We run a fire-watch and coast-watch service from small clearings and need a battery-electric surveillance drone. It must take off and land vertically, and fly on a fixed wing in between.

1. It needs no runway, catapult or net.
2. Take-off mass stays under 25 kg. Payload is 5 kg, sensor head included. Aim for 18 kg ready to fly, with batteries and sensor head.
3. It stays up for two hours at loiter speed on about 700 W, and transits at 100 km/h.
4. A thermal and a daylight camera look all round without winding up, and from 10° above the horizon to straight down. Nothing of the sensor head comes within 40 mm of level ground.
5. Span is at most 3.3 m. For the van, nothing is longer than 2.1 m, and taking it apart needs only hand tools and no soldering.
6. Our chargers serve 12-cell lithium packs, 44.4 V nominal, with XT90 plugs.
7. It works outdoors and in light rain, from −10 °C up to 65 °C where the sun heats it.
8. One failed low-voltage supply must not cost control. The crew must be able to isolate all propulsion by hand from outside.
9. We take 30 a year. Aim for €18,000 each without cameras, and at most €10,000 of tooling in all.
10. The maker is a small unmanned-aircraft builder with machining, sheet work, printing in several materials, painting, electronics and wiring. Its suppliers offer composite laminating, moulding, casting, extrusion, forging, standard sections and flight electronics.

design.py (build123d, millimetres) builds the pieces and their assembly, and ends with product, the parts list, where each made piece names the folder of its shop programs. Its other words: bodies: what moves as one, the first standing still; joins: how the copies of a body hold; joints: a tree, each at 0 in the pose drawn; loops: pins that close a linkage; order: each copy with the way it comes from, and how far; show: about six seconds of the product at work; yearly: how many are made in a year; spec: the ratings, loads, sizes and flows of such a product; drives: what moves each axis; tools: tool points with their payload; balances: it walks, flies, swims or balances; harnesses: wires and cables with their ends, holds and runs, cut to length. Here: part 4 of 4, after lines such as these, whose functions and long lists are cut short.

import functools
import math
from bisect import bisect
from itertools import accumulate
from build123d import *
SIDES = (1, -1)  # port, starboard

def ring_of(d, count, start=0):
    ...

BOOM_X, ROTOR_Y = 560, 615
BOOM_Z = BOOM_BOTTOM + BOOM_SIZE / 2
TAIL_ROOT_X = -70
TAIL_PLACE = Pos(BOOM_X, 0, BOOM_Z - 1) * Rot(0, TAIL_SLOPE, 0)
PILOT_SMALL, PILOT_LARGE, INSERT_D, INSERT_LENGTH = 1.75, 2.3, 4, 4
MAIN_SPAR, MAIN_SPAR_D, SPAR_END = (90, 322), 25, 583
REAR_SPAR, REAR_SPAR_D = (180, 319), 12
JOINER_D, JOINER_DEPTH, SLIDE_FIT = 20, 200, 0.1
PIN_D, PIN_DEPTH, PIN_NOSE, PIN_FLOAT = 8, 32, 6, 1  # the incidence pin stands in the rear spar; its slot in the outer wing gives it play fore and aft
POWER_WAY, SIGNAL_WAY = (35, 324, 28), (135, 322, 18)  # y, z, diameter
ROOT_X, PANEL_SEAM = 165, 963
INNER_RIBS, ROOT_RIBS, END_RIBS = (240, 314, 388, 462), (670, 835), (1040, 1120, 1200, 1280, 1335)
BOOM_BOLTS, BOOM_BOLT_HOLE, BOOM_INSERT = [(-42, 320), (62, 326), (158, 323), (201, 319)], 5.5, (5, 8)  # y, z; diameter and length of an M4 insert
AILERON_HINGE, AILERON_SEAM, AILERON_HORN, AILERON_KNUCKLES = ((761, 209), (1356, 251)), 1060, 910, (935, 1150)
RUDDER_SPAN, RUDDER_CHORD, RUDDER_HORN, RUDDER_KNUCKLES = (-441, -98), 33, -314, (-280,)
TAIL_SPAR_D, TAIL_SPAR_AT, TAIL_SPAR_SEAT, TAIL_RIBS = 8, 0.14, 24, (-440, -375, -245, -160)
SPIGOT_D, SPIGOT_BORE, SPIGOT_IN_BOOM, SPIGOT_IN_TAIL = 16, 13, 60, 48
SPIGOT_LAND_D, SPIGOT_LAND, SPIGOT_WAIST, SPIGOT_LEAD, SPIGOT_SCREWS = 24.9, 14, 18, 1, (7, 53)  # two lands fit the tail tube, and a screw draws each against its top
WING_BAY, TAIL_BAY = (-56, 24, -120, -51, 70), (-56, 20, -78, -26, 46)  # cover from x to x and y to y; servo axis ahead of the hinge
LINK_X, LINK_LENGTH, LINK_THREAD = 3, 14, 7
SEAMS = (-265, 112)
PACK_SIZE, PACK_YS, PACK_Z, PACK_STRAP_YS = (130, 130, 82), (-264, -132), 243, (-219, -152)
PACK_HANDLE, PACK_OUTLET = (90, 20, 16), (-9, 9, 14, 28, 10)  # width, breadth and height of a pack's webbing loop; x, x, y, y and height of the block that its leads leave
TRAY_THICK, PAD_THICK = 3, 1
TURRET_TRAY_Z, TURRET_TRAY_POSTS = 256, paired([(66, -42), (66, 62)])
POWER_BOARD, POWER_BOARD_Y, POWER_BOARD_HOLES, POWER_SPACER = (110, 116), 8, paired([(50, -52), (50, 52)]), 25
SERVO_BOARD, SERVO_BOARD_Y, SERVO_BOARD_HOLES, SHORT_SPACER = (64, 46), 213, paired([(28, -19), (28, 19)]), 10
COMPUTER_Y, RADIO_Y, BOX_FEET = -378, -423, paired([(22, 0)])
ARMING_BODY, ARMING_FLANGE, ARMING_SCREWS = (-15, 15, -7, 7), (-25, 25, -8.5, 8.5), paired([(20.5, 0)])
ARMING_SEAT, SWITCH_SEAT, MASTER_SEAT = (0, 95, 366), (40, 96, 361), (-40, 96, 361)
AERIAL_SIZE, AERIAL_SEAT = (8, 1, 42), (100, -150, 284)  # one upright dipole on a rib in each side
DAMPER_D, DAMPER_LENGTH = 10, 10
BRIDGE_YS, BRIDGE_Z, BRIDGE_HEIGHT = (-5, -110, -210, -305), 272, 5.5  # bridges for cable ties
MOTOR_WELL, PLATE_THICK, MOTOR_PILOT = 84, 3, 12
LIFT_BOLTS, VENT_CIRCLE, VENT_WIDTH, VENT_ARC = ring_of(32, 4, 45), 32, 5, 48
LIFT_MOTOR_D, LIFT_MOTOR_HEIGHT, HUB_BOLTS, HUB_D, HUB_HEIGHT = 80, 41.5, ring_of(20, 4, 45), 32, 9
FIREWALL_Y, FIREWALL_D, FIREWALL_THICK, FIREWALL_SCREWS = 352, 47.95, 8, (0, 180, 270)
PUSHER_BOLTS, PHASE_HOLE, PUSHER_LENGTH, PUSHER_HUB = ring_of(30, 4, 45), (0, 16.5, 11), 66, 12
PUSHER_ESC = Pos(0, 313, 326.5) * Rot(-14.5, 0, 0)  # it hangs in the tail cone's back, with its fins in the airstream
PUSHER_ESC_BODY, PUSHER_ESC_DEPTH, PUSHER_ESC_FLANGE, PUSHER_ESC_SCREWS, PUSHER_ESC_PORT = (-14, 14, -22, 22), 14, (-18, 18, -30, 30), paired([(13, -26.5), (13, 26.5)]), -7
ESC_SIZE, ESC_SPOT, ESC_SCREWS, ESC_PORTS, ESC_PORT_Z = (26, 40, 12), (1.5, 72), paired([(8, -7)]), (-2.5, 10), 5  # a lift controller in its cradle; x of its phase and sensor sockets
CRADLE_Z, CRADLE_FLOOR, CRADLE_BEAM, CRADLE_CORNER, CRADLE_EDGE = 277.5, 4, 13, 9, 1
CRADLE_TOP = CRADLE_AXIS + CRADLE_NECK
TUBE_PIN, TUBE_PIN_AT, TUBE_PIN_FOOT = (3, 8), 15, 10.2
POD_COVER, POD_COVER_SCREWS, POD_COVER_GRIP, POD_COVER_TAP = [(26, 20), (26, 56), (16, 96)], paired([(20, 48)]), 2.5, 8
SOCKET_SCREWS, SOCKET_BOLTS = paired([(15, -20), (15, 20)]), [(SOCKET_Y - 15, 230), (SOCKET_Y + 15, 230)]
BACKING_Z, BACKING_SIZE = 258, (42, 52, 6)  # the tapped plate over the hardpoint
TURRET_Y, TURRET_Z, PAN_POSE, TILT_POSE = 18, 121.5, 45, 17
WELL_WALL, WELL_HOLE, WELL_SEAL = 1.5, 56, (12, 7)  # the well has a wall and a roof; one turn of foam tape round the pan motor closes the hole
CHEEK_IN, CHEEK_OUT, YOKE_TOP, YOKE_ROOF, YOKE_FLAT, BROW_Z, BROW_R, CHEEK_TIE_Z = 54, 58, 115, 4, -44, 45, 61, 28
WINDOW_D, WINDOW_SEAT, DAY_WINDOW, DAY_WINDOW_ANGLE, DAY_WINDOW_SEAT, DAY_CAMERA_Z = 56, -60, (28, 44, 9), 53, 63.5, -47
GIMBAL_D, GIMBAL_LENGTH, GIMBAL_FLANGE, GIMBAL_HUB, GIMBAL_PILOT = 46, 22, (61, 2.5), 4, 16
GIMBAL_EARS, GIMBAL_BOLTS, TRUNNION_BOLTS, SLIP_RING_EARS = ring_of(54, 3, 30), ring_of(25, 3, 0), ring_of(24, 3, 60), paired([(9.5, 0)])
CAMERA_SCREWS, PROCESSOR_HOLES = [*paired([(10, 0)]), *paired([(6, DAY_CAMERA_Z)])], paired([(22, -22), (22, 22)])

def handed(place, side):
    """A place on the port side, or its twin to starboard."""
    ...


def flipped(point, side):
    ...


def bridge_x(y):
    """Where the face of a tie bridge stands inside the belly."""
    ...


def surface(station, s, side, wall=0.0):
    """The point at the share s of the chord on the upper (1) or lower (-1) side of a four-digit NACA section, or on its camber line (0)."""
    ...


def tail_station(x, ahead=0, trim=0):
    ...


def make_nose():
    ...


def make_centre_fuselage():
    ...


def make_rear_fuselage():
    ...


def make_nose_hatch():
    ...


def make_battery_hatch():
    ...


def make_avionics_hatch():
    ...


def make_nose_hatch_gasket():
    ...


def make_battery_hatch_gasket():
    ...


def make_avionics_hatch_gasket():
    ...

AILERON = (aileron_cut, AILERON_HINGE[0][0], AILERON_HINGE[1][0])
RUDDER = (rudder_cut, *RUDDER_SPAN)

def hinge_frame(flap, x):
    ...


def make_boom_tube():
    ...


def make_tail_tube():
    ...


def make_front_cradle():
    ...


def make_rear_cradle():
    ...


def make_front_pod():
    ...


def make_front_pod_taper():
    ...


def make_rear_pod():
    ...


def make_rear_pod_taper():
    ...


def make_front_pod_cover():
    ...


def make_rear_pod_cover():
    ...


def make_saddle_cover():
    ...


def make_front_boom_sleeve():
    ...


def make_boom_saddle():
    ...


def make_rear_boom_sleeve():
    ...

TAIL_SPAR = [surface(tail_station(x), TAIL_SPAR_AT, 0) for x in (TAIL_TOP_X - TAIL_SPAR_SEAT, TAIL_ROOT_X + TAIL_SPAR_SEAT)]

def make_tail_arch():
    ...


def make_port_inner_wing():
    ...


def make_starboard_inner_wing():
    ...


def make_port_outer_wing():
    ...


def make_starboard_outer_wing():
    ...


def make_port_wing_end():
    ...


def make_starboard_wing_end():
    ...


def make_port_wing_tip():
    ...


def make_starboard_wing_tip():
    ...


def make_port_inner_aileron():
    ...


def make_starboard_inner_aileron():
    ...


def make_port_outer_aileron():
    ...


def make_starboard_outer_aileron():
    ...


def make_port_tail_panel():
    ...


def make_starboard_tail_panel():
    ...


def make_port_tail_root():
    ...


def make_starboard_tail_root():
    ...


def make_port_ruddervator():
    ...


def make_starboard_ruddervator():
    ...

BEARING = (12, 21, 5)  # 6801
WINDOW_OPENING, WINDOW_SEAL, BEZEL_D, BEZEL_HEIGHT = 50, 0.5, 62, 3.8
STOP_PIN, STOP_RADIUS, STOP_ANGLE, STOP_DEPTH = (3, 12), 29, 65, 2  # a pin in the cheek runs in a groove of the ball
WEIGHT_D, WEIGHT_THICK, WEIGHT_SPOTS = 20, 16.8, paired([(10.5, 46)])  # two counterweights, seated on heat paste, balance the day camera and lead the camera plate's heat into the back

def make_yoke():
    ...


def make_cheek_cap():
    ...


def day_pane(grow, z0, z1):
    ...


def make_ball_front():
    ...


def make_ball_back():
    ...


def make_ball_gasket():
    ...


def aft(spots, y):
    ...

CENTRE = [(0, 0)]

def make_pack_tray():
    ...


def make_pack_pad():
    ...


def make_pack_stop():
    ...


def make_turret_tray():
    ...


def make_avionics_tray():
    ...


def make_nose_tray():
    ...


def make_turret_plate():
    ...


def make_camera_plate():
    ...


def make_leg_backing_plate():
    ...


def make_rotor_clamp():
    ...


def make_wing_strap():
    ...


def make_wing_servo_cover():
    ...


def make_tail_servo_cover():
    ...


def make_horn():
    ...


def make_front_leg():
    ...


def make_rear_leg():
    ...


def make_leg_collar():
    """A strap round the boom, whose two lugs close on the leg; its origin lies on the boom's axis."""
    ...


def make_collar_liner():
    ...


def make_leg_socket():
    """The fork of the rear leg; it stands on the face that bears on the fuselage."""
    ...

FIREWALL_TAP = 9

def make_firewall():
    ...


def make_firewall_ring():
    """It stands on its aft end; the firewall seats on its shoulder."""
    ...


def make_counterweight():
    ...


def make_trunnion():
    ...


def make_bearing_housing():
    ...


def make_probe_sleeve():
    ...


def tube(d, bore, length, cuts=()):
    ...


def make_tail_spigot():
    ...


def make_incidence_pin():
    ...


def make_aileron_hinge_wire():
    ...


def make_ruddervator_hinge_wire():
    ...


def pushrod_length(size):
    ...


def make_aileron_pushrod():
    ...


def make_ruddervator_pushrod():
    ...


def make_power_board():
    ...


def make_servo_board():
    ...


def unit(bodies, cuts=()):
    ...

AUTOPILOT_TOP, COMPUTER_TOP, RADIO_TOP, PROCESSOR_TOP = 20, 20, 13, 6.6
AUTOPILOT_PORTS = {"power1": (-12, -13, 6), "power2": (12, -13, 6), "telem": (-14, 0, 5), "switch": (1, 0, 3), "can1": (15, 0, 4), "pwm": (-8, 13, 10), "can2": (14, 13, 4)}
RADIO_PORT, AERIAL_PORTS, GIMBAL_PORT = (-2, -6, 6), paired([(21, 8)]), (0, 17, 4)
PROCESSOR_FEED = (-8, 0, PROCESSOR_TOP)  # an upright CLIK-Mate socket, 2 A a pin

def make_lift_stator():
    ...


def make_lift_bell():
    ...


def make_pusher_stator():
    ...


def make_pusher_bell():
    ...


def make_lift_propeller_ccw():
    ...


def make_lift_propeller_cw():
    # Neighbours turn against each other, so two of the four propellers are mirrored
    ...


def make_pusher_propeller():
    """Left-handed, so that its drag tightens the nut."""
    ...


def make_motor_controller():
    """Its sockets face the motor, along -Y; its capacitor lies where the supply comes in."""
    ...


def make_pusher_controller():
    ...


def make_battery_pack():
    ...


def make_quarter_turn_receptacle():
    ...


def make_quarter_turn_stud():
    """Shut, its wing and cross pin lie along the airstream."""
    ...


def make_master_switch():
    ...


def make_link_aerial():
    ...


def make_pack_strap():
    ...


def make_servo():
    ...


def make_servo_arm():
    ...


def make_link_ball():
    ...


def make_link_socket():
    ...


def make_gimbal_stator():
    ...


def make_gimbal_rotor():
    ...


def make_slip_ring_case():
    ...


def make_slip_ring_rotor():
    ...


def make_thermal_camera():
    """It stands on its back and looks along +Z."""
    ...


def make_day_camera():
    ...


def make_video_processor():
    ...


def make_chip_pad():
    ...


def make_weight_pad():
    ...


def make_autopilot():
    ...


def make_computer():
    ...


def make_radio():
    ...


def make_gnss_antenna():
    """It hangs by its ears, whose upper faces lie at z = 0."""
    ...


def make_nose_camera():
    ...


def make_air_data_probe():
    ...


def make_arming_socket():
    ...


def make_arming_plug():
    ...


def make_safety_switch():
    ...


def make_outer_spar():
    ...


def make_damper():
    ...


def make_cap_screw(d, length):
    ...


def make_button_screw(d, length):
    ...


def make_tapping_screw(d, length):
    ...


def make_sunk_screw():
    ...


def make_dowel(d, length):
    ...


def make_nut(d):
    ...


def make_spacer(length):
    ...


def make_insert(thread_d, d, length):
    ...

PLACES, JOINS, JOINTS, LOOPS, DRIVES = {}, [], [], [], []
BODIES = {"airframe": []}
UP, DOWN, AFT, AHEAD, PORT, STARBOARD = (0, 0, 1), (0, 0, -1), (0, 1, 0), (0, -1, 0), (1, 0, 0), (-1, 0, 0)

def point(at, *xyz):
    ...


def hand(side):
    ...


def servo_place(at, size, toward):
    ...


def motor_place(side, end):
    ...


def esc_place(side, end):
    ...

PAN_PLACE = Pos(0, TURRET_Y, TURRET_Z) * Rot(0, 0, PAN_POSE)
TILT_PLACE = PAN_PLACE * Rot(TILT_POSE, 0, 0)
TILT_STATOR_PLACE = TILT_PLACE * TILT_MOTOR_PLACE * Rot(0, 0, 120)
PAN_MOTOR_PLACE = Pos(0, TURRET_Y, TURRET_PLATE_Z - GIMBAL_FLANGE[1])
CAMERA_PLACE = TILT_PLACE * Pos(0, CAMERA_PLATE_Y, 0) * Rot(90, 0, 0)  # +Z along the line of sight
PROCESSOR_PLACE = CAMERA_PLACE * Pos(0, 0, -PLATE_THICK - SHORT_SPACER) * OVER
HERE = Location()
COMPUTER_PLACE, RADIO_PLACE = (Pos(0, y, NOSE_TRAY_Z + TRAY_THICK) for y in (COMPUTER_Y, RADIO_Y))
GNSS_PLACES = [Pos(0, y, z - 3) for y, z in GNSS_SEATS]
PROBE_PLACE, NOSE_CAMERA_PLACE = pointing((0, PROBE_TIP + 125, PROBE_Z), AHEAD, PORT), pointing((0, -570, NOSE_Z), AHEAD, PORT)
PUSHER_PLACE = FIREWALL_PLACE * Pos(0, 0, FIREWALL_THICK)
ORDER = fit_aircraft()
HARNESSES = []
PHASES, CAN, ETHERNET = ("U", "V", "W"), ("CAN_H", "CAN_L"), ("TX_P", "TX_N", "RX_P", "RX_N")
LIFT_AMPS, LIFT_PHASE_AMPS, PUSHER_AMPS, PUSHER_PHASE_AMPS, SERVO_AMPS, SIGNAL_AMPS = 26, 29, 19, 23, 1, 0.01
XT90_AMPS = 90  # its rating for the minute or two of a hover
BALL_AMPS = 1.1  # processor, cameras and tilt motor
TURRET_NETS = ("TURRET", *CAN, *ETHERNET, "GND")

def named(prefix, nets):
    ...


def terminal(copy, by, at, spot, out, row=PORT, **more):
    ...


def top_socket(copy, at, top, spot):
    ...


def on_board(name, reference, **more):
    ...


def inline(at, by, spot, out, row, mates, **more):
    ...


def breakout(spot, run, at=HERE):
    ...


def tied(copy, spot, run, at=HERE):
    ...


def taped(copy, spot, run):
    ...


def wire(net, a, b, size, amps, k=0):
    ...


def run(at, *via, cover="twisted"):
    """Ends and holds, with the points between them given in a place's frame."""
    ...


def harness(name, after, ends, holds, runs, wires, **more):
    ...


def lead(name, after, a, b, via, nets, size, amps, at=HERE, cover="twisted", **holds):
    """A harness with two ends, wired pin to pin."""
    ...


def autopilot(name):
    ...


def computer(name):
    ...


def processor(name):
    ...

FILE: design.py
def wire_side(side):
    k, name, boom = SIDES.index(side), hand(side), f"@{hand(side)} boom"
    p = lambda x, y, z: (side * x, y, z)
    b = lambda x, y, z=BOOM_Z: p(BOOM_X + x, y, z)
    out, first = (side, 0, 0), 1 + 5 * k
    wing, cradle_copy, fitted = f"{name} inner wing-1", f"Rear cradle-{k + 1}", f"Rear pod taper-{k + 1}"
    plugs = {"front": ("SL 2", b(-11, 174, 333), AFT, PORT), "rear": ("SL 4", b(-1, 174, 333), AFT, PORT), "aileron": ("SL 3", b(55, *SIGNAL_WAY[:2]), out, AFT), "tail": ("SL 3", b(10.5, 174, 333), AFT, PORT)}
    to_loom = lambda branch, **more: inline(HERE, *plugs[branch], f"{name} loom.{branch}", **more)
    for n, (end, where, y, plug, rise, dive) in enumerate(((-1, "front", POWER_WAY[0] + 5.5, (-8.5, 82, 343), [b(-13, 52, 335)], [b(-5, 115, 332), b(0, 119, 311), b(0, 96, 288)]),
                                                           (1, "rear", POWER_WAY[0] - 5.5, (8.5, 96, 343), [b(0, 38, 327), b(8, 62, 340)], [b(6, 130, 331), b(0, 138, 308), b(0, 165, 287)]))):
        at, seat, number, drive = esc_place(side, end), motor_place(side, end), 1 + 2 * k + n, f"@{name} {where} rotor drive".lower()
        esc, motor, face, supply = f"Motor controller-{number}", f"Lift motor stator-{number}", ESC_SIZE[1] / 2, (("GND", f"+VM{number}"), "AWG12 silicone", LIFT_AMPS)
        lead(f"{name} {where} feed", wing, on_board("Power", f"J{3 + number}", keyed="all five outlets are alike"),
             inline(HERE, "XT60", b(*plug), AHEAD, PORT, f"{name} {where} power.a", after=boom, keyed="both feeds are alike"),
             [p(62, y + 5, 335), p(112, y, 322), "root", p(350, y, 318), "boom", *rise], *supply, cover="braid", root=taped(wing, p(ROOT_X + 1, y, 318), out), boom=taped(wing, b(-24, y, 319), out))
        lead(f"{name} {where} power", drive, inline(HERE, "XT60", b(*plug), AFT, PORT, f"{name} {where} feed.b"), terminal(esc, "lead", at, (-ESC_SPOT[0], face, 6), AFT, pitch=4.8),
             [*dive, b(0, end * 280, 286), b(0, end * 450, 287.5)], *supply, cover="braid")
        for kind, by, x, row, nets, size, amps in (("phases", "MR60", ESC_PORTS[0], PORT, named(f"M{number}", PHASES), "AWG12 silicone", LIFT_PHASE_AMPS),
                                                   ("sensor", "JST SH 3", ESC_PORTS[1], UP, ("+5V", f"HALL{number}", "GND"), "AWG28 PTFE", SIGNAL_AMPS)):
            foot = (ESC_SPOT[0] + x, math.sqrt(23 ** 2 - (ESC_SPOT[0] + x) ** 2), ESC_PORT_Z)
            lead(f"{name} {where} {kind}", esc, terminal(esc, by, at, (x, -face, ESC_PORT_Z), AHEAD, row), terminal(motor, "lead", seat, foot, AFT, row, pitch=5 if amps > 1 else 1), [], nets, size, amps, cover=None)
        down = [b(-9, 204, 329), b(-3, 226, 308), b(-5, 214, 297), b(-8.5, 170, 294), b(-8.5, 80, 294)] if end < 0 else [b(-2, 204, 328), b(0, 226, 308), b(0, 260, 299)]
        lead(f"{name} {where} lead", drive, to_loom(where), terminal(esc, "lead", at, (-ESC_SPOT[0], face, 15), AFT, pitch=1.5), [*down, b(0, end * 450, 297)], (f"OUT{first + n}", "GND"), "AWG24 PTFE", SIGNAL_AMPS)

    y, z = SIGNAL_WAY[:2]
    servo_nets = lambda n: (f"OUT{first + n}", f"+7V4_{first + n}", "GND")
    harness(f"{name} loom", wing,
            {"board": on_board("Servo", f"J{3 + k}", keyed="each reaches only its own side"),
             **{branch: inline(HERE, by, spot, -Vector(onward), row, f"{name} {branch} lead.a", after=boom) for branch, (by, spot, onward, row) in plugs.items()}},
            {"spar": tied("Rear spar-1", p(60, REAR_SPAR[0], 310), out), "fork": taped(wing, b(-25.5, y, z - 6), out)},
            [run(HERE, "board", p(26, 202, 312), p(38, 184, 310), "spar", p(100, 160, 313), p(150, y, z), p(350, y, z), "fork", cover="braid"),
             run(HERE, "fork", b(-12, 142, 320), b(4, 148, 324), b(22, 138, z), "aileron"), run(HERE, "fork", b(-15, 140, 326), b(-12, 152, 333), "front"),
             run(HERE, "fork", b(-12, 140, 326), b(-3, 152, 334), "rear"), run(HERE, "fork", b(-10, 142, 324), b(7, 151, 334), "tail")],
            [*[wire(f"OUT{first + n}", f"board.{1 + n}", f"{branch}.1", "AWG24 PTFE", SIGNAL_AMPS) for n, branch in enumerate(plugs)],
             *[wire("GND", f"board.{6 + n}", f"{branch}.{2 + n // 2}", *(("AWG22 PTFE", SERVO_AMPS) if n > 1 else ("AWG24 PTFE", SIGNAL_AMPS))) for n, branch in enumerate(plugs)],
             *[wire(servo_nets(n)[1], f"board.{pin}", f"{branch}.2", "AWG22 PTFE", SERVO_AMPS) for n, pin, branch in ((2, 5, "aileron"), (3, 10, "tail"))]])

    seat, tail_plug = motor_place(side, 1), ("SL 3", b(0, 855))
    in_cradle = lambda *spot: tuple(point(seat, *spot))
    coil = [b(u, 740 + 7 * n, BOOM_Z + v) for n, (u, v) in enumerate(3 * ring_of(19, 4, -90))]  # slack in the tail tube, so that the plug can be drawn out of its mouth
    lead(f"{name} tail lead", fitted, to_loom("tail"), inline(HERE, *tail_plug, AHEAD, PORT, f"{name} ruddervator lead.a"),
         [b(8, 204, 329), b(3, 228, 308), b(4, 262, 299), *[in_cradle(*spot) for spot in ((-4, 170, 18), (-4, 104, 18), (-11, 84, 15), (-13.3, 62, 3))], "bay", in_cradle(-17, 18, 1.5), "foot",
          in_cradle(-17, -18, 1.5), "aft", in_cradle(0, -110, 8), *coil], servo_nets(3), "AWG22 PTFE", SERVO_AMPS,
         bay=taped(cradle_copy, in_cradle(-13.3, 44, 1.4), AFT), foot=taped(cradle_copy, in_cradle(-25, 0, 2), AFT), aft=taped(cradle_copy, in_cradle(-3, -43, 1.4), AFT))

    in_tail = [b(0, 930), b(0, 985), *[tuple(flipped((TAIL_PLACE * Pos(surface(tail_station(x), 0.34, 0))).position, side)) for x in (-28, TAIL_ROOT_X, *TAIL_RIBS[:1:-1])]]
    for n, (flap, at, via) in enumerate((("aileron", servo_place(handed(hinge_frame(AILERON, AILERON_HORN), side), WING_BAY, side), [p(x, y, z) for x in ROOT_RIBS]),
                                         ("ruddervator", servo_place(handed(TAIL_PLACE * hinge_frame(RUDDER, RUDDER_HORN), side), TAIL_BAY, -side), in_tail))):
        servo = f"Servo-{1 + 2 * n + k}"
        lead(f"{name} {flap} lead", servo, inline(HERE, *tail_plug, AFT, PORT, f"{name} tail lead.b") if n else to_loom(flap), terminal(servo, "lead", at, (-40, -8, 0), STARBOARD, AFT, pitch=1.2),
             via, servo_nets(2 + n), "AWG24 PTFE", SERVO_AMPS)

    over = [p(14, -204, 332), p(56, -150, 332), p(84, -80, 318)] if side > 0 else [p(14, -76, 331), p(60, -62, 326), p(96, -50, 310)]
    lead(f"{('Front', 'Rear')[k]} pack lead", "Pack strap-2", on_board("Power", f"J{1 + k}", out=list(out), keyed="both inlets are alike", amps=XT90_AMPS),
         terminal(f"Battery pack-{1 + k}", "lead", Pos(0, PACK_YS[k], PACK_Z + PACK_SIZE[2]), (0, PACK_OUTLET[3], 7), AFT, pitch=6.2), [*over, p(106, -14, 298)], ("GND", f"PACK{1 + k}"), "8 mm2 silicone", 2 * LIFT_AMPS, cover=None)

    aerial, ties = Pos(flipped(AERIAL_SEAT, side)), {f"tie{n}": tied(shell, p(bridge_x(y) - 4, y, BRIDGE_Z), AHEAD) for n, (shell, y) in enumerate(zip(("Centre fuselage-1", "Nose-1"), BRIDGE_YS[2:]))}
    harness(f"{name} aerial lead", "Rear spar-1",
            {"a": terminal(f"Link aerial-{k + 1}", "lead", aerial, (0, -AERIAL_SIZE[1], 4), AHEAD), "b": terminal("Data radio-1", "U.FL", RADIO_PLACE, (*AERIAL_PORTS[k], RADIO_TOP), UP, AFT, exit=list(out), keyed="both aerials are alike")}, ties,
            [run(HERE, "a", "tie0", p(bridge_x(SEAMS[0]) - 8, SEAMS[0], BRIDGE_Z), "tie1", p(54, -385, 272), p(42, -412, 270), "b", cover=None)], [],
            cables=[{"kind": "coax 1.13", "d": 1.13, "from": "a", "to": "b", "amps": SIGNAL_AMPS}])


def wire_fuselage():
    fitted, spar, esc = "Safety switch-1", MAIN_SPAR[0], PUSHER_ESC
    under = lambda x, sense=AFT: taped("Main spar-1", (x, spar, 307.8), sense)
    for side, pads in zip(SIDES, ("J3", "J14")):
        x = side * 7
        lead(f"{hand(side)} arming pair", fitted, on_board("Power", pads, out=list(UP), keyed="both halves of the loop are alike", amps=XT90_AMPS), terminal("Arming socket-1", "lead", Pos(ARMING_SEAT), (x, ARMING_BODY[2], -12), AHEAD, pitch=6.2),
             [(x, 20, 340), (x, 46, 354)], ("VBAT", "VMOT"), "8 mm2 silicone", 2 * LIFT_AMPS, cover=None)
    fitted = "Rear spar-1"
    lead("Pusher power", fitted, on_board("Power", "J8", keyed="all five outlets are alike"), terminal("Pusher controller-1", "lead", esc, (-6, -19, -PUSHER_ESC_DEPTH), (0, -0.6, -0.8), pitch=5),
         [(-8, 63, 333), "main", (-34, 135, 336), "rear", (-34, 222, 322), (-14, 258, 306)], ("GND", "+VM5"), "AWG12 silicone", PUSHER_AMPS, cover=None,
         main=taped("Main spar-1", (-22, spar, 339.4), (-0.3, 1, 0)), rear=taped("Rear spar-1", (-38, REAR_SPAR[0], 329.9), AFT))
    lead("Pusher phases", "@pusher drive", terminal("Pusher controller-1", "MR60", esc, (0, PUSHER_ESC_PORT, -PUSHER_ESC_DEPTH), DOWN, fitted_in_place=True),
         terminal("Pusher motor stator-1", "lead", PUSHER_PLACE, (*PHASE_HOLE[:2], 0), DOWN, pins={str(k + 1): point(PUSHER_PLACE, *spot, 0) for k, spot in enumerate(aft(ring_of(4.4, 3, 90), PHASE_HOLE[1]))}),
         [(0, 308, 281), (0, 328, 288), (0, 346, 299.5)], named("M5", PHASES), "AWG14 silicone", PUSHER_PHASE_AMPS, cover=None)
    lead("Pusher signal", fitted, on_board("Servo", "J5"), terminal("Pusher controller-1", "lead", esc, (8, -19, -PUSHER_ESC_DEPTH), (0, -0.6, -0.8), pitch=1.5), [(8, 224, 298), (10, 262, 304)], ("OUT5", "GND"), "AWG26 PTFE", SIGNAL_AMPS)
    lead("Outputs", fitted, on_board("Servo", "J1"), autopilot("pwm"), [(-2, 192, 298), (-6, 176, 308)], [*[f"PWM{k}" for k in range(1, 10)], "GND"], "AWG28 PTFE", 0.1, cover=None)
    for k, (rail, x, to) in enumerate((("+5VA", -27, -20), ("+5VB", -21, -12))):
        lead(f"Autopilot supply {k + 1}", fitted, on_board("Power", f"J{9 + k}", keyed="both supplies are alike"), autopilot(f"power{k + 1}"),
             [(x, -28, 310), (x, 45, 312), "spar", (AUTOPILOT_PORTS[f"power{k + 1}"][0], 128, 311)], (rail, rail, f"CURRENT{k + 1}", "VOLTAGE", "GND", "GND"), "AWG26 PTFE", 0.3, spar=under(to - 8))
    lead("Servo supply", fitted, on_board("Power", "J11"), on_board("Servo", "J2"), [(16, -28, 311), (22, 45, 312), "spar", (32, 140, 302), "rear", (4, 216, 316)],
         ("+7V4B", "+7V4A", "GND", "GND"), "AWG20 PTFE", 2 * SERVO_AMPS, spar=under(24), rear=taped("Rear spar-1", (16, REAR_SPAR[0], 311), (-0.3, 1, 0)))
    lead("Master switch lead", fitted, terminal("Master switch-1", "lead", Pos(MASTER_SEAT), (0, 0, -14), (0, -0.8, -0.6), pitch=1.5), on_board("Power", "J15"),
         [(-28, 62, 332), (-24, 20, 320), (-14, -30, 310)], ("RUN", "GND"), "AWG28 PTFE", SIGNAL_AMPS)
    lead("Safety switch lead", fitted, terminal("Safety switch-1", "lead", Pos(SWITCH_SEAT), (0, 0, -12), (0, 0.6, -0.8), pitch=1.5), autopilot("switch"), [(32, 118, 334), (8, 146, 320)], ("+3V3", "LAMP", "SAFETY"), "AWG28 PTFE", SIGNAL_AMPS)

    wall = lambda side, up, first=0: {f"tie{k}": tied("Nose-1" if y < SEAMS[0] else "Centre fuselage-1", (side * (bridge_x(y) - 1.2), y, BRIDGE_Z + up), AHEAD) for k, y in enumerate(BRIDGE_YS) if k >= first}
    past = lambda side, up: ["tie1", "tie2", (side * (bridge_x(SEAMS[0]) - 5), SEAMS[0], BRIDGE_Z + up), "tie3"]
    lead("Telemetry", fitted, autopilot("telem"), computer("telem"), [(-26, 142, 314), "spar", (-66, 60, 292), (-94, 25, 277), "tie0", *past(-1, 2), (-42, -348, 290)],
         ("TELEM_TX", "TELEM_RX", "GND"), "AWG28 PTFE", SIGNAL_AMPS, spar=under(-50, AHEAD), **wall(-1, 2))
    lead("Computer supply", fitted, on_board("Power", "J12"), computer("power"), [(38, -52, 305), (72, -58, 286), *past(1, -2), (44, -350, 288)],
         ("PAYLOAD", "PAYLOAD", "GND", "GND"), "AWG26 PTFE", 0.7, **wall(1, -2, 1))
    gnss = lambda k, end: terminal(f"GNSS antenna-{k + 1}", "JST GH 4", GNSS_PLACES[k], (0, 17 * end, -5), (0, end, 0), keyed="both sockets lie on one bus")
    bus = lambda k: ("+5V", *named(f"BUS{k}", CAN), "GND")
    lead("Nose bus", fitted, autopilot("can1"), gnss(0, 1), [(28, 142, 314), "spar", (66, 60, 292), (94, 25, 277), "tie0", *past(1, 2), (60, -338, 305), (20, -342, 322)],
         bus(1), "AWG28 PTFE", 0.2, spar=under(50, AHEAD), **wall(1, 2))
    lead("Probe bus", fitted, terminal("Air data probe-1", "JST GH 4", PROBE_PLACE, (0, 0, -16), DOWN), gnss(0, -1), [(-16, -442, 300), (-20, -422, 308)], bus(1), "AWG28 PTFE", 0.1)
    lead("Rear bus", fitted, autopilot("can2"), gnss(1, -1), [(22, 156, 322), (14, 162, 342)], bus(2), "AWG28 PTFE", 0.1)
    lead("Radio lead", fitted, computer("radio"), top_socket("Data radio-1", RADIO_PLACE, RADIO_TOP, RADIO_PORT), [(-2, -412, 290)], ("PAYLOAD", *named("RADIO", ETHERNET), "GND"), "AWG28 PTFE", 0.5)
    lead("Nose camera lead", "Nose camera-1", terminal("Nose camera-1", "JST GH 3", NOSE_CAMERA_PLACE, (0, 0, -14), DOWN), {**computer("camera"), "after": fitted}, [(-8, -500, 256), "inlet", (-20, -444, 270), (-20, -412, 288)],
         ("+5V", "VIDEO", "GND"), "AWG28 PTFE", 0.12, inlet=taped("Nose-1", (-14, -468, 241.3), (0, 1, 0.15)))

    ring = PAN_MOTOR_PLACE * Pos(0, 0, GIMBAL_LENGTH)
    harness("Turret feed", "Power board-1",
            {"ring": terminal("Slip ring case-1", "lead", ring, (0, 0, 2), UP, pitch=0.8), "pan": {**top_socket("Gimbal motor stator-2", ring, 0, GIMBAL_PORT), "after": "@turret"},
             "supply": on_board("Power", "J13"), "computer": computer("turret")},
            {"fork": breakout((0, -6, 274), AHEAD), "edge": {**taped("Turret tray-1", (0, -40, TURRET_TRAY_Z + TRAY_THICK + 1.7), AHEAD), "after": "@turret"}, **wall(-1, -2, 1)},
            [run(HERE, "ring", "fork", "edge"), run(HERE, "pan", (6, 28, 276), (6, 10, 277), "fork"), run(HERE, "edge", (14, -56, 270), (44, -57, 292), (42, -48, 304), "supply"),
             run(HERE, "edge", (-20, -57, 264), (-76, -60, 265), *past(-1, -2), (-50, -338, 284), (-8, -345, 294), "computer")],
            [*[wire(net, f"supply.{k + 1}", to, "AWG28 PTFE", amps) for k, (net, pins) in enumerate((("TURRET", ("ring.1", "pan.1")), ("GND", ("ring.8", "pan.4")))) for to, amps in zip(pins, (BALL_AMPS, 0.2))],
             *[wire(net, f"pan.{k + 2}", f"ring.{k + 2}", "AWG28 PTFE", SIGNAL_AMPS, k + 1) for k, net in enumerate(TURRET_NETS[1:3])],
             *[wire(net, f"computer.{k + 1}", f"ring.{k + 4}", "AWG28 PTFE", SIGNAL_AMPS, k + 3) for k, net in enumerate(TURRET_NETS[3:7])]])


def wire_turret():
    x, fitted, plug = -CHEEK_OUT - 1.6, "Video processor-1", (-CHEEK_OUT - 3.5, 0, 48)
    lead("Slip ring lead", "Yoke-1", terminal("Slip ring rotor-1", "lead", PAN_PLACE, (0, 0, YOKE_TOP), DOWN, AFT, pitch=0.6), inline(PAN_PLACE, "DF11 2x4", plug, UP, AFT, "Ball lead.a", body="pan"),
         [(-12, 0, 96), (-52, 0, 84), (x - 2, 0, 72)], TURRET_NETS, "AWG28 PTFE", BALL_AMPS, PAN_PLACE)
    in_ball = lambda *spot: tuple((Rot(TILT_POSE, 0, 0) * Pos(*spot)).position)
    lead("Ball lead", fitted, inline(PAN_PLACE, "DF11 2x4", plug, DOWN, AFT, "Slip ring lead.b", body="pan", fitted_in_place=True, after="Trunnion-1"), terminal(fitted, "CLIK-Mate 8", PROCESSOR_PLACE, PROCESSOR_FEED, UP),
         ["cheek", (x - 5, 0, 8), (-58, 0, 0), (-44, 0, 0), in_ball(-33, 14, 0), in_ball(-31, 38, 0), in_ball(-19, 48, 0)], TURRET_NETS, "AWG28 PTFE", BALL_AMPS, PAN_PLACE,
         cheek={**tied("Yoke-1", (x, 0, CHEEK_TIE_Z), DOWN, PAN_PLACE), "after": "Trunnion-1"})
    video = lambda camera: ("+5V", *named(camera, ("D_P", "D_N", "TX", "RX")), "GND")
    for name, end, port, via, nets, amps in (
            ("Tilt motor lead", top_socket("Gimbal motor stator-1", TILT_STATOR_PLACE, GIMBAL_LENGTH, GIMBAL_PORT), "tilt", [(21, -7, -21), (28, 1, -28), (32, 16, -26), (32, 36, -14), (21, 46, -4)], (*TURRET_NETS[:3], "GND"), 0.2),
            ("Thermal camera lead", terminal("Thermal camera-1", "JST GH 6", CAMERA_PLACE, (0, 17, 15), AFT), "thermal", [(0, 8, 29), (0, 32, 30), (0, 44, 23)], video("IR"), 0.4),
            ("Day camera lead", terminal("Day camera-1", "JST GH 6", CAMERA_PLACE, (-10, DAY_CAMERA_Z, 10), STARBOARD, AFT), "day", [(-20, 12, -46), (-14, 30, -40), (-3, 45, -24)], video("DAY"), 0.3)):
        lead(name, end["on"], end, {**processor(port), "after": fitted}, via, nets, "AWG28 PTFE", amps, TILT_PLACE)


wire_fuselage()
wire_turret()
for wing_side in SIDES:
    wire_side(wing_side)

# ---------------------------------------------------------------- the product

SKIN, BLACK, ANODISED = "#6a6b6d paint", "#1d1e21 paint", "black anodised aluminium"
ALLOY = "aluminium 6061-T6"
LAMINATE = "phenolic laminate"
LIFT_MOTOR = "brushless outrunner motor 7120, 150 rpm/V, 48 V 2000 W, with two ball bearings and Hall parking sensor"
PUSHER_MOTOR = "brushless outrunner motor 4140, 200 rpm/V, 48 V 1800 W, with two ball bearings"
SERVO = "digital wing servo 7.4 V 1.5 N m, steel gears 300:1, magnetic encoder"
GIMBAL_MOTOR = "hollow-shaft brushless gimbal motor 12 V 0.2 N m, with bearings, absolute encoder and CAN driver"
SLIP_RING = "capsule slip ring 12.4 mm, 8 ways, 2 A"
PITCHES = {2: 0.4, 3: 0.5, 4: 0.7, 8: 1.25}


def thread(d, start, end, male=False):
    return {"male": male, "d": d, "pitch": PITCHES[d], "from": list(start), "to": list(end)}


def tapped(points, d, z0, z1):
    return [thread(d, (x, y, z0), (x, y, z1)) for x, y in points]


def rod_threads(length):
    return [thread(2, (0, 0, 0), (0, 0, LINK_THREAD + 2), True), thread(2, (0, 0, length), (0, 0, length - LINK_THREAD - 2), True)]


def made(material, finish, **more):
    return {"material": material, "finish": finish, **more}


def bought(name, grams, finish=BLACK, **more):
    return {"bought": name, "grams": grams, "finish": finish, **more}


def carbon(name, grams):
    return bought(name, grams, "#2a2b2e plastic", material="carbon fibre")


def copies(name, piece):
    return [at * piece for at in PLACES[name]]


CRADLE_THREADS = tapped([(x + ESC_SPOT[0], y + ESC_SPOT[1]) for x, y in ESC_SCREWS], 3, CRADLE_FLOOR, 0) + tapped(POD_COVER_SCREWS, 3, CRADLE_TOP, CRADLE_TOP - POD_COVER_TAP)
PIECES = {
    "Nose": made("PA12", SKIN),
    "Centre fuselage": made("PA12", SKIN),
    "Rear fuselage": made("PA12", SKIN),
    "Nose hatch": made("PA12", SKIN),
    "Battery hatch": made("PA12", SKIN),
    "Avionics hatch": made("PA12", SKIN),
    "Port inner wing": made("PA12", SKIN),
    "Starboard inner wing": made("PA12", SKIN),
    "Port outer wing": made("PA12", SKIN),
    "Starboard outer wing": made("PA12", SKIN),
    "Port wing end": made("PA12", SKIN),
    "Starboard wing end": made("PA12", SKIN),
    "Port wing tip": made("PA12", SKIN),
    "Starboard wing tip": made("PA12", SKIN),
    "Port inner aileron": made("PA12", SKIN),
    "Starboard inner aileron": made("PA12", SKIN),
    "Port outer aileron": made("PA12", SKIN),
    "Starboard outer aileron": made("PA12", SKIN),
    "Port tail panel": made("PA12", SKIN),
    "Starboard tail panel": made("PA12", SKIN),
    "Port tail root": made("PA12", SKIN),
    "Starboard tail root": made("PA12", SKIN),
    "Port ruddervator": made("PA12", SKIN),
    "Starboard ruddervator": made("PA12", SKIN),
    "Tail arch": made("PA12", SKIN),
    "Boom saddle": made("PA12", SKIN),
    "Front boom sleeve": made("PA12", SKIN),
    "Rear boom sleeve": made("PA12", SKIN),
    "Front pod": made("PA12", SKIN),
    "Rear pod": made("PA12", SKIN),
    "Front pod taper": made("PA12", SKIN),
    "Rear pod taper": made("PA12", SKIN),
    "Front pod cover": made("PA12", SKIN),
    "Rear pod cover": made("PA12", SKIN),
    "Saddle cover": made("PA12", SKIN),
    "Yoke": made("PA12", SKIN),
    "Cheek cap": made("PA12", SKIN),
    "Ball front": made("PA12", SKIN),
    "Ball back": made(ALLOY, SKIN),
    "Pack tray": made(LAMINATE, "#2b2b2b plastic"),
    "Pack stop": made(LAMINATE, "#2b2b2b plastic"),
    "Turret tray": made(LAMINATE, "#2b2b2b plastic"),
    "Avionics tray": made(LAMINATE, "#2b2b2b plastic"),
    "Nose tray": made(LAMINATE, "#2b2b2b plastic"),
    "Wing servo cover": made(LAMINATE, "#5c5e61 paint"),
    "Tail servo cover": made(LAMINATE, "#5c5e61 paint"),
    "Camera plate": made(ALLOY, ANODISED),
    "Front cradle": made(ALLOY, ANODISED, threads=CRADLE_THREADS),
    "Rear cradle": made(ALLOY, ANODISED, threads=CRADLE_THREADS),
    "Firewall ring": made(ALLOY, ANODISED),
    "Leg backing plate": made(ALLOY, ANODISED, threads=tapped(SOCKET_SCREWS, 4, 0, BACKING_SIZE[2])),
    "Counterweight": made(ALLOY, "aluminium", threads=tapped(CENTRE, 4, 0, WEIGHT_THICK)),
    "Rotor clamp": made(ALLOY, ANODISED),
    "Wing strap": made(ALLOY, ANODISED),
    "Horn": made(ALLOY, ANODISED),
    "Leg socket": made(ALLOY, ANODISED),
    "Trunnion": made(ALLOY, ANODISED),
    "Bearing housing": made(ALLOY, ANODISED),
    "Probe sleeve": made(ALLOY, ANODISED),
    "Tail spigot": made(ALLOY, ANODISED, threads=[thread(3, (0, SPIGOT_LAND_D / 2, z), (0, SPIGOT_BORE / 2, z)) for z in SPIGOT_SCREWS]),
    "Pack pad": made("rubber", "black rubber"),
    "Turret plate": made(ALLOY, ANODISED, threads=tapped(GIMBAL_EARS, 3, 0, PLATE_THICK)),
    "Firewall": made(ALLOY, ANODISED, threads=[thread(3, *[point(Rot(0, 0, a), FIREWALL_D / 2 - depth, 0, FIREWALL_THICK / 2) for depth in (0, FIREWALL_TAP)]) for a in FIREWALL_SCREWS]),
    "Front leg": made("aluminium 7075-T6", "#343a48 paint"),
    "Rear leg": made("aluminium 7075-T6", "#343a48 paint"),
    "Leg collar": made("aluminium 5052-H32", "#4d525c paint"),
    "Aileron hinge wire": made("stainless steel 304", "stainless steel"),
    "Ruddervator hinge wire": made("stainless steel 304", "stainless steel"),
    "Aileron pushrod": made("stainless steel 304", "stainless steel", threads=rod_threads(pushrod_length(WING_BAY))),
    "Ruddervator pushrod": made("stainless steel 304", "stainless steel", threads=rod_threads(pushrod_length(TAIL_BAY))),
    "Power board": made("FR4", "green plastic"),
    "Servo board": made("FR4", "green plastic"),
    "Main spar": carbon("carbon tube 25 x 20 x 1166", 320),
    "Rear spar": carbon("carbon tube 12 x 8 x 1166", 113),
    "Wing joiner": carbon("carbon tube 20 x 16 x 400, ground to 19.9", 70),
    "Outer spar": carbon("tapered carbon tube 18 to 8 x 775", 57),
    "Boom tube": carbon("octagonal carbon tube 28 x 25 x 1006, slotted and drilled to drawing", 208),
    "Tail tube": carbon("octagonal carbon tube 28 x 25 x 261, drilled to drawing", 55),
    "Tail spar": carbon("carbon tube 8 x 6 x 529", 18),
    "Lift motor stator": bought(LIFT_MOTOR, 260, "copper", threads=tapped(LIFT_BOLTS, 4, 0, 7)),
    "Lift motor bell": bought(LIFT_MOTOR, 155, threads=tapped(HUB_BOLTS, 3, LIFT_MOTOR_HEIGHT, LIFT_MOTOR_HEIGHT - 7)),
    "Pusher motor stator": bought(PUSHER_MOTOR, 250, "copper", threads=tapped(PUSHER_BOLTS, 4, 0, 7)),
    "Pusher motor bell": bought(PUSHER_MOTOR, 170, "#55575c paint", threads=[thread(8, (0, 0, PUSHER_LENGTH + PUSHER_HUB + 13), (0, 0, PUSHER_LENGTH + PUSHER_HUB - 2), True)]),
    "Lift propeller CCW": carbon("carbon propeller 24 x 7.2 CCW", 75),
    "Lift propeller CW": carbon("carbon propeller 24 x 7.2 CW", 75),
    "Pusher propeller": carbon("carbon pusher propeller 16 x 10", 45),
    "Motor controller": bought("potted electronic speed controller 14S 60 V 50 A with propeller parking, 470 uF 80 V capacitor and XT60 lead", 48),
    "Pusher controller": bought("potted electronic speed controller 14S 60 V 50 A with finned heat sink, 470 uF 80 V capacitor and XT60 lead", 70),
    "Quarter-turn stud": bought("sprung quarter-turn stud 3 mm with wing head", 2.5, "stainless steel"),
    "Quarter-turn receptacle": bought("knurled press-in quarter-turn receptacle 8 x 6", 1.3, "stainless steel"),
    "Master switch": bought("sealed toggle switch with locking lever and leads", 6),
    "Link aerial": bought("self-adhesive 2.4 GHz dipole antenna with U.FL lead", 1),
    "Well seal": bought("self-adhesive EPDM foam tape 12 x 7 x 170", 1.8, "black rubber", material="foam"),
    "Battery pack": bought("lithium-ion battery pack 12S 44.4 V 18 Ah with protection board, 70 A fuse, thermistor, lifting loop and XT90-S lead", 3150, "#27406b plastic"),
    "Pack strap": bought("hook-and-loop strap 20 x 500", 10, material="fabric"),
    "Collar liner": bought("self-adhesive EPDM strip 75 x 1 x 110", 10, "black rubber", material="rubber EPDM"),
    "Nose hatch gasket": bought("self-adhesive EPDM foam tape 4 x 3 x 420", 0.8, "black rubber", material="foam"),
    "Battery hatch gasket": bought("self-adhesive EPDM foam tape 4 x 3 x 1030", 1.9, "black rubber", material="foam"),
    "Avionics hatch gasket": bought("self-adhesive EPDM foam tape 4 x 3 x 480", 0.9, "black rubber", material="foam"),
    "Ball gasket": bought("self-adhesive EPDM foam tape 2.5 x 1.5 x 360", 0.3, "black rubber", material="foam"),
    "Servo": bought(SERVO, 28, "#8c2020 paint"),
    "Servo arm": bought(SERVO, 2),
    "Link socket": bought("ball link M2", 0.4, threads=[thread(2, (0, LINK_LENGTH, 0), (0, LINK_LENGTH - LINK_THREAD - 1, 0))]),
    "Link ball": bought("ball link M2", 0.4, "steel"),
    "Gimbal motor stator": bought(GIMBAL_MOTOR, 75, threads=tapped(SLIP_RING_EARS, 2, GIMBAL_LENGTH, GIMBAL_LENGTH - 6)),
    "Gimbal motor rotor": bought(GIMBAL_MOTOR, 30, "aluminium", threads=tapped(GIMBAL_BOLTS, 3, -GIMBAL_HUB, 2)),
    "Slip ring case": bought(SLIP_RING, 8),
    "Slip ring rotor": bought(SLIP_RING, 2),
    "Slip ring bush": bought("silicone drive bush 13.5 x 4.7 x 4", 0.6, "black rubber", material="silicone"),
    "Bearing inner ring": {"bought": "BEARING 6801"},
    "Bearing outer ring": {"bought": "BEARING 6801"},
    "Window seal": bought("double-sided acrylic foam tape ring 56 x 50 x 0.5", 0.2, "black rubber", material="foam"),
    "Cable bush": bought("rubber cable bush 11 x 9.4 x 8", 0.3, "black rubber", material="rubber"),
    "Thermal window": bought("coated germanium window 56 x 3", 39, "#7d4f93 plastic", material="glass"),
    "Day window": bought("coated glass window 28 x 44 x 2", 6, "#26221a plastic", material="glass"),
    "Thermal camera": bought("thermal camera 640 x 512 with 50 mm lens, 5 V 2 W", 190, threads=tapped(CAMERA_SCREWS[:2], 3, 0, 5)),
    "Day camera": bought("4K camera module with 25 mm lens, 5 V 1.5 W", 30, threads=tapped(aft(CAMERA_SCREWS[2:], -DAY_CAMERA_Z), 3, 0, 5)),
    "Video processor": bought("video processor and stabiliser module with IMU, 12 V 6 W", 35, "#1f5a35 plastic"),
    "Chip pad": bought("self-adhesive silicone thermal gap pad 28 x 28 x 7, conductivity 6, die-cut", 15, "#8f8a96 plastic", material="silicone"),
    "Weight pad": bought("self-adhesive silicone thermal gap pad 20 x 1.5, conductivity 6, die-cut", 1.4, "#8f8a96 plastic", material="silicone"),
    "Autopilot": bought("autopilot with triple IMU, compass and barometer, 5 V 3 W", 75, "#8a8d92 paint"),
    "Mission computer": bought("mission computer 12 V 10 W", 110, threads=tapped(BOX_FEET, 3, 0, 5)),
    "Data radio": bought("2.4 GHz video and data radio with two antenna ports, 12 V 6 W", 55, "#8a8d92 paint", threads=tapped(BOX_FEET, 3, 0, 5)),
    "GNSS antenna": bought("GNSS receiver with patch antenna and compass, CAN, 5 V", 25),
    "Nose camera": bought("micro camera, 5 V 0.6 W", 8, "#211c33 plastic"),
    "Air data probe": bought("pitot-static probe with airspeed sensor, CAN, 5 V", 16),
    "Arming socket": bought("panel socket, anti-spark, two 8 mm contacts, 120 A", 26, "yellow plastic"),
    "Arming plug": bought("arming loop plug, anti-spark, two 8 mm contacts, 120 A", 24, "red plastic"),
    "Safety switch": bought("lit safety push button with leads", 4, "red plastic"),
    "Damper": bought("vibration mount 10 x 10, M3 female both ends", 3, threads=tapped(CENTRE, 3, 0, 4) + tapped(CENTRE, 3, DAMPER_LENGTH, DAMPER_LENGTH - 4)),
    "Short spacer": bought("hexagon spacer M3 x 10", 0.6, "aluminium", threads=tapped(CENTRE, 3, 0, SHORT_SPACER)),
    "Long spacer": bought("hexagon spacer M3 x 25", 1.4, "aluminium", threads=tapped(CENTRE, 3, 0, POWER_SPACER)),
    "Incidence pin": carbon("carbon rod 8 x 64, ground to 7.9 and pointed", 5),
    "Insert": {"bought": "INSERT M3x4"},
    "Boom insert": {"bought": "INSERT M4x8"},
    "Boom washer": {"bought": "ISO7089 M4"},
    "Boom bolt, thread lock": {"bought": "ISO4762 M4x55"},
    "Tilt stop pin": {"bought": "ISO2338 3x12"},
    "Short screw, thread lock": {"bought": "ISO7380 M3x6"},
    "Medium screw, thread lock": {"bought": "ISO7380 M3x8"},
    "Tube pin": {"bought": "ISO2338 3x8"},
    "Controller screw, thread lock": {"bought": "ISO7380 M3x16"},
    "Weight screw, thread lock": {"bought": "ISO7380 M4x10", "finish": "blackened steel"},
    "Socket bolt, thread lock": {"bought": "ISO4762 M4x25"},
    "Rear leg bolt": {"bought": "ISO4762 M5x25"},
    "Hub screw, thread lock": {"bought": "ISO7380 M3x16"},
    "Motor screw, thread lock": {"bought": "ISO7380 M4x10", "finish": "blackened steel"},
    "Pusher screw, thread lock": {"bought": "ISO4762 M4x14"},
    "Leg bolt": {"bought": "ISO4762 M5x20"},
    "Leg nut": {"bought": "ISO7040 M5"},
    "Link screw": {"bought": "ISO4762 M2x8"},
    "Slip ring screw, thread lock": {"bought": "ISO4762 M2x6"},
    "Link nut, thread lock": {"bought": "ISO4032 M2"},
    "Cover screw": {"bought": "TAPPING 2.2x6.5"},
    "Tray screw": {"bought": "TAPPING 2.9x9.5"},
    "Sunk screw, thread lock": {"bought": "ISO10642 M3x8"},
    "Pusher washer": {"bought": "ISO7089 M8"},
    "Pusher nut": {"bought": "ISO7040 M8"},
}
for piece_name, entry in PIECES.items():
    if "bought" not in entry:
        entry["folder"] = piece_name.lower().replace(" ", "_")


def rotors(turns):
    return {f"{hand(side).lower()} {end} rotor": 360 * turns * side * sense for side in SIDES for end, sense in (("front", 1), ("rear", -1))}


product = {
    "name": "VTOL fixed-wing surveillance drone",
    "yearly": 30,
    "pieces": PIECES, "bodies": BODIES, "joins": JOINS, "joints": JOINTS, "loops": LOOPS, "drives": DRIVES, "order": ORDER, "harnesses": HARNESSES,
    "tools": [{"on": "Thermal window-1", "at": point(TILT_PLACE, 0, WINDOW_SEAT - 3, 0), "payload_kg": 0},
              {"on": "Turret tray-1", "at": [0, TURRET_Y - 35, TURRET_TRAY_Z], "payload_kg": 5}],
    "balances": True,  # it flies; on the ground it stands on three legs
    "show": [{"move": {**rotors(5), "pan": -90, "tilt": 50}, "seconds": 2, "steady": True},  # hover
             {"move": {**rotors(8), "pusher": 1440, "starboard aileron": -20, "port ruddervator": 20, "starboard ruddervator": 20, "pan": -45, "tilt": -25}, "seconds": 1.5, "steady": True},  # transition
             {"move": {"pusher": 3240, "port aileron": 20, "starboard aileron": -40, "port ruddervator": -20, "pan": 110, "tilt": 65}, "seconds": 1.5, "steady": True},  # a turn on the wing
             {"move": {"pusher": 5040, "port aileron": 0, "starboard aileron": 0, "port ruddervator": 0, "starboard ruddervator": 0, "pan": 0, "tilt": 0}, "seconds": 1.5, "steady": True}],
    # 700 W and two hours hold at loiter speed; at 100 km/h the packs last an hour and a half
    "spec": {"size": [3000, None, None], "grams": 18000, "volts": 44.4, "watts": 700, "run_hours": 2, "use": "aircraft, outdoor", "celsius": [-10, 65]},
}

if __name__ == "__main__":
    assembly = Compound(children=[
        *copies("Nose", make_nose()),  # Nose
        *copies("Centre fuselage", make_centre_fuselage()),  # Centre fuselage
        *copies("Rear fuselage", make_rear_fuselage()),  # Rear fuselage
        *copies("Nose hatch", make_nose_hatch()),  # Nose hatch
        *copies("Battery hatch", make_battery_hatch()),  # Battery hatch
        *copies("Avionics hatch", make_avionics_hatch()),  # Avionics hatch
        *copies("Port inner wing", make_port_inner_wing()),  # Port inner wing
        *copies("Starboard inner wing", make_starboard_inner_wing()),  # Starboard inner wing
        *copies("Port outer wing", make_port_outer_wing()),  # Port outer wing
        *copies("Starboard outer wing", make_starboard_outer_wing()),  # Starboard outer wing
        *copies("Port wing end", make_port_wing_end()),  # Port wing end
        *copies("Starboard wing end", make_starboard_wing_end()),  # Starboard wing end
        *copies("Port wing tip", make_port_wing_tip()),  # Port wing tip
        *copies("Starboard wing tip", make_starboard_wing_tip()),  # Starboard wing tip
        *copies("Port inner aileron", make_port_inner_aileron()),  # Port inner aileron
        *copies("Starboard inner aileron", make_starboard_inner_aileron()),  # Starboard inner aileron

        *copies("Port outer aileron", make_port_outer_aileron()),  # Port outer aileron
        *copies("Starboard outer aileron", make_starboard_outer_aileron()),  # Starboard outer aileron
        *copies("Port tail panel", make_port_tail_panel()),  # Port tail panel
        *copies("Starboard tail panel", make_starboard_tail_panel()),  # Starboard tail panel
        *copies("Port tail root", make_port_tail_root()),  # Port tail root
        *copies("Starboard tail root", make_starboard_tail_root()),  # Starboard tail root
        *copies("Port ruddervator", make_port_ruddervator()),  # Port ruddervator
        *copies("Starboard ruddervator", make_starboard_ruddervator()),  # Starboard ruddervator
        *copies("Tail arch", make_tail_arch()),  # Tail arch
        *copies("Boom saddle", make_boom_saddle()),  # Boom saddle
        *copies("Front boom sleeve", make_front_boom_sleeve()),  # Front boom sleeve
        *copies("Rear boom sleeve", make_rear_boom_sleeve()),  # Rear boom sleeve
        *copies("Front pod", make_front_pod()),  # Front pod
        *copies("Rear pod", make_rear_pod()),  # Rear pod
        *copies("Front pod taper", make_front_pod_taper()),  # Front pod taper
        *copies("Rear pod taper", make_rear_pod_taper()),  # Rear pod taper
        *copies("Front pod cover", make_front_pod_cover()),  # Front pod cover
        *copies("Rear pod cover", make_rear_pod_cover()),  # Rear pod cover
        *copies("Saddle cover", make_saddle_cover()),  # Saddle cover
        *copies("Yoke", make_yoke()),  # Yoke
        *copies("Cheek cap", make_cheek_cap()),  # Cheek cap
        *copies("Ball front", make_ball_front()),  # Ball front
        *copies("Ball back", make_ball_back()),  # Ball back
        *copies("Pack tray", make_pack_tray()),  # Pack tray
        *copies("Pack stop", make_pack_stop()),  # Pack stop
        *copies("Turret tray", make_turret_tray()),  # Turret tray
        *copies("Avionics tray", make_avionics_tray()),  # Avionics tray
        *copies("Nose tray", make_nose_tray()),  # Nose tray
        *copies("Wing servo cover", make_wing_servo_cover()),  # Wing servo cover
        *copies("Tail servo cover", make_tail_servo_cover()),  # Tail servo cover
        *copies("Camera plate", make_camera_plate()),  # Camera plate
        *copies("Front cradle", make_front_cradle()),  # Front cradle
        *copies("Rear cradle", make_rear_cradle()),  # Rear cradle
        *copies("Firewall ring", make_firewall_ring()),  # Firewall ring
        *copies("Leg backing plate", make_leg_backing_plate()),  # Leg backing plate
        *copies("Counterweight", make_counterweight()),  # Counterweight
        *copies("Rotor clamp", make_rotor_clamp()),  # Rotor clamp
        *copies("Wing strap", make_wing_strap()),  # Wing strap
        *copies("Horn", make_horn()),  # Horn
        *copies("Leg socket", make_leg_socket()),  # Leg socket
        *copies("Trunnion", make_trunnion()),  # Trunnion
        *copies("Bearing housing", make_bearing_housing()),  # Bearing housing
        *copies("Probe sleeve", make_probe_sleeve()),  # Probe sleeve
        *copies("Tail spigot", make_tail_spigot()),  # Tail spigot
        *copies("Pack pad", make_pack_pad()),  # Pack pad
        *copies("Turret plate", make_turret_plate()),  # Turret plate
        *copies("Firewall", make_firewall()),  # Firewall
        *copies("Front leg", make_front_leg()),  # Front leg
        *copies("Rear leg", make_rear_leg()),  # Rear leg
        *copies("Leg collar", make_leg_collar()),  # Leg collar
        *copies("Aileron hinge wire", make_aileron_hinge_wire()),  # Aileron hinge wire
        *copies("Ruddervator hinge wire", make_ruddervator_hinge_wire()),  # Ruddervator hinge wire
        *copies("Aileron pushrod", make_aileron_pushrod()),  # Aileron pushrod
        *copies("Ruddervator pushrod", make_ruddervator_pushrod()),  # Ruddervator pushrod
        *copies("Power board", make_power_board()),  # Power board
        *copies("Servo board", make_servo_board()),  # Servo board
        *copies("Main spar", tube(MAIN_SPAR_D, JOINER_D, 2 * SPAR_END)),  # Main spar
        *copies("Rear spar", tube(REAR_SPAR_D, PIN_D, 2 * SPAR_END)),  # Rear spar
        *copies("Wing joiner", tube(JOINER_D - SLIDE_FIT, JOINER_D - 4, 2 * JOINER_DEPTH)),  # Wing joiner
        *copies("Outer spar", make_outer_spar()),  # Outer spar
        *copies("Boom tube", make_boom_tube()),  # Boom tube
        *copies("Tail tube", make_tail_tube()),  # Tail tube
        *copies("Tail spar", tube(TAIL_SPAR_D, TAIL_SPAR_D - 2, (TAIL_SPAR[1] - TAIL_SPAR[0]).length)),  # Tail spar
        *copies("Lift motor stator", make_lift_stator()),  # Lift motor stator
        *copies("Lift motor bell", make_lift_bell()),  # Lift motor bell
        *copies("Pusher motor stator", make_pusher_stator()),  # Pusher motor stator
        *copies("Pusher motor bell", make_pusher_bell()),  # Pusher motor bell
        *copies("Lift propeller CCW", make_lift_propeller_ccw()),  # Lift propeller CCW
        *copies("Lift propeller CW", make_lift_propeller_cw()),  # Lift propeller CW
        *copies("Pusher propeller", make_pusher_propeller()),  # Pusher propeller
        *copies("Motor controller", make_motor_controller()),  # Motor controller
        *copies("Pusher controller", make_pusher_controller()),  # Pusher controller
        *copies("Quarter-turn stud", make_quarter_turn_stud()),  # Quarter-turn stud
        *copies("Quarter-turn receptacle", make_quarter_turn_receptacle()),  # Quarter-turn receptacle
        *copies("Master switch", make_master_switch()),  # Master switch
        *copies("Link aerial", make_link_aerial()),  # Link aerial
        *copies("Well seal", tube(GIMBAL_D + 2 * WELL_SEAL[1], GIMBAL_D, WELL_SEAL[0])),  # Well seal
        *copies("Battery pack", make_battery_pack()),  # Battery pack
        *copies("Pack strap", make_pack_strap()),  # Pack strap
        *copies("Collar liner", make_collar_liner()),  # Collar liner
        *copies("Nose hatch gasket", make_nose_hatch_gasket()),  # Nose hatch gasket
        *copies("Battery hatch gasket", make_battery_hatch_gasket()),  # Battery hatch gasket
        *copies("Avionics hatch gasket", make_avionics_hatch_gasket()),  # Avionics hatch gasket
        *copies("Ball gasket", make_ball_gasket()),  # Ball gasket
        *copies("Servo", make_servo()),  # Servo
        *copies("Servo arm", make_servo_arm()),  # Servo arm
        *copies("Link socket", make_link_socket()),  # Link socket
        *copies("Link ball", make_link_ball()),  # Link ball
        *copies("Gimbal motor stator", make_gimbal_stator()),  # Gimbal motor stator
        *copies("Gimbal motor rotor", make_gimbal_rotor()),  # Gimbal motor rotor
        *copies("Slip ring case", make_slip_ring_case()),  # Slip ring case
        *copies("Slip ring rotor", make_slip_ring_rotor()),  # Slip ring rotor
        *copies("Slip ring bush", tube(13.5, 4.7, 4)),  # Slip ring bush
        *copies("Bearing inner ring", tube(14.9, BEARING[0], BEARING[2])),  # Bearing inner ring
        *copies("Bearing outer ring", tube(BEARING[1], 15, BEARING[2])),  # Bearing outer ring
        *copies("Window seal", tube(WINDOW_D, WINDOW_OPENING, WINDOW_SEAL)),  # Window seal
        *copies("Cable bush", tube(PHASE_HOLE[2], PHASE_HOLE[2] - 1.6, FIREWALL_THICK)),  # Cable bush
        *copies("Thermal window", tube(WINDOW_D, 0, 3)),  # Thermal window
        *copies("Day window", unit([day_pane(0, 0, 2)])),  # Day window
        *copies("Thermal camera", make_thermal_camera()),  # Thermal camera
        *copies("Day camera", make_day_camera()),  # Day camera
        *copies("Video processor", make_video_processor()),  # Video processor
        *copies("Chip pad", make_chip_pad()),  # Chip pad
        *copies("Weight pad", make_weight_pad()),  # Weight pad
        *copies("Autopilot", make_autopilot()),  # Autopilot
        *copies("Mission computer", make_computer()),  # Mission computer
        *copies("Data radio", make_radio()),  # Data radio
        *copies("GNSS antenna", make_gnss_antenna()),  # GNSS antenna
        *copies("Nose camera", make_nose_camera()),  # Nose camera
        *copies("Air data probe", make_air_data_probe()),  # Air data probe
        *copies("Arming socket", make_arming_socket()),  # Arming socket
        *copies("Arming plug", make_arming_plug()),  # Arming plug
        *copies("Safety switch", make_safety_switch()),  # Safety switch
        *copies("Damper", make_damper()),  # Damper
        *copies("Short spacer", make_spacer(SHORT_SPACER)),  # Short spacer
        *copies("Long spacer", make_spacer(POWER_SPACER)),  # Long spacer
        *copies("Incidence pin", make_incidence_pin()),  # Incidence pin
        *copies("Insert", make_insert(3, INSERT_D, INSERT_LENGTH)),  # Insert
        *copies("Boom insert", make_insert(4, *BOOM_INSERT)),  # Boom insert
        *copies("Boom washer", tube(9, 4.3, 0.8)),  # Boom washer
        *copies("Boom bolt, thread lock", make_cap_screw(4, 55)),  # Boom bolt, thread lock
        *copies("Tilt stop pin", make_dowel(*STOP_PIN)),  # Tilt stop pin
        *copies("Short screw, thread lock", make_button_screw(3, 6)),  # Short screw, thread lock
        *copies("Medium screw, thread lock", make_button_screw(3, 8)),  # Medium screw, thread lock
        *copies("Tube pin", make_dowel(*TUBE_PIN)),  # Tube pin
        *copies("Controller screw, thread lock", make_button_screw(3, 16)),  # Controller screw, thread lock
        *copies("Weight screw, thread lock", make_button_screw(4, 10)),  # Weight screw, thread lock
        *copies("Socket bolt, thread lock", make_cap_screw(4, 25)),  # Socket bolt, thread lock
        *copies("Rear leg bolt", make_cap_screw(5, 25)),  # Rear leg bolt
        *copies("Hub screw, thread lock", make_button_screw(3, 16)),  # Hub screw, thread lock
        *copies("Motor screw, thread lock", make_button_screw(4, 10)),  # Motor screw, thread lock
        *copies("Pusher screw, thread lock", make_cap_screw(4, 14)),  # Pusher screw, thread lock
        *copies("Leg bolt", make_cap_screw(5, 20)),  # Leg bolt
        *copies("Leg nut", make_nut(5)),  # Leg nut
        *copies("Link screw", make_cap_screw(2, 8)),  # Link screw
        *copies("Slip ring screw, thread lock", make_cap_screw(2, 6)),  # Slip ring screw, thread lock
        *copies("Link nut, thread lock", make_nut(2)),  # Link nut, thread lock
        *copies("Cover screw", make_tapping_screw(2.2, 6.5)),  # Cover screw
        *copies("Tray screw", make_tapping_screw(2.9, 9.5)),  # Tray screw
        *copies("Sunk screw, thread lock", make_sunk_screw()),  # Sunk screw, thread lock
        *copies("Pusher washer", tube(16, 8.4, 1.6)),  # Pusher washer
        *copies("Pusher nut", make_nut(8)),  # Pusher nut
    ])
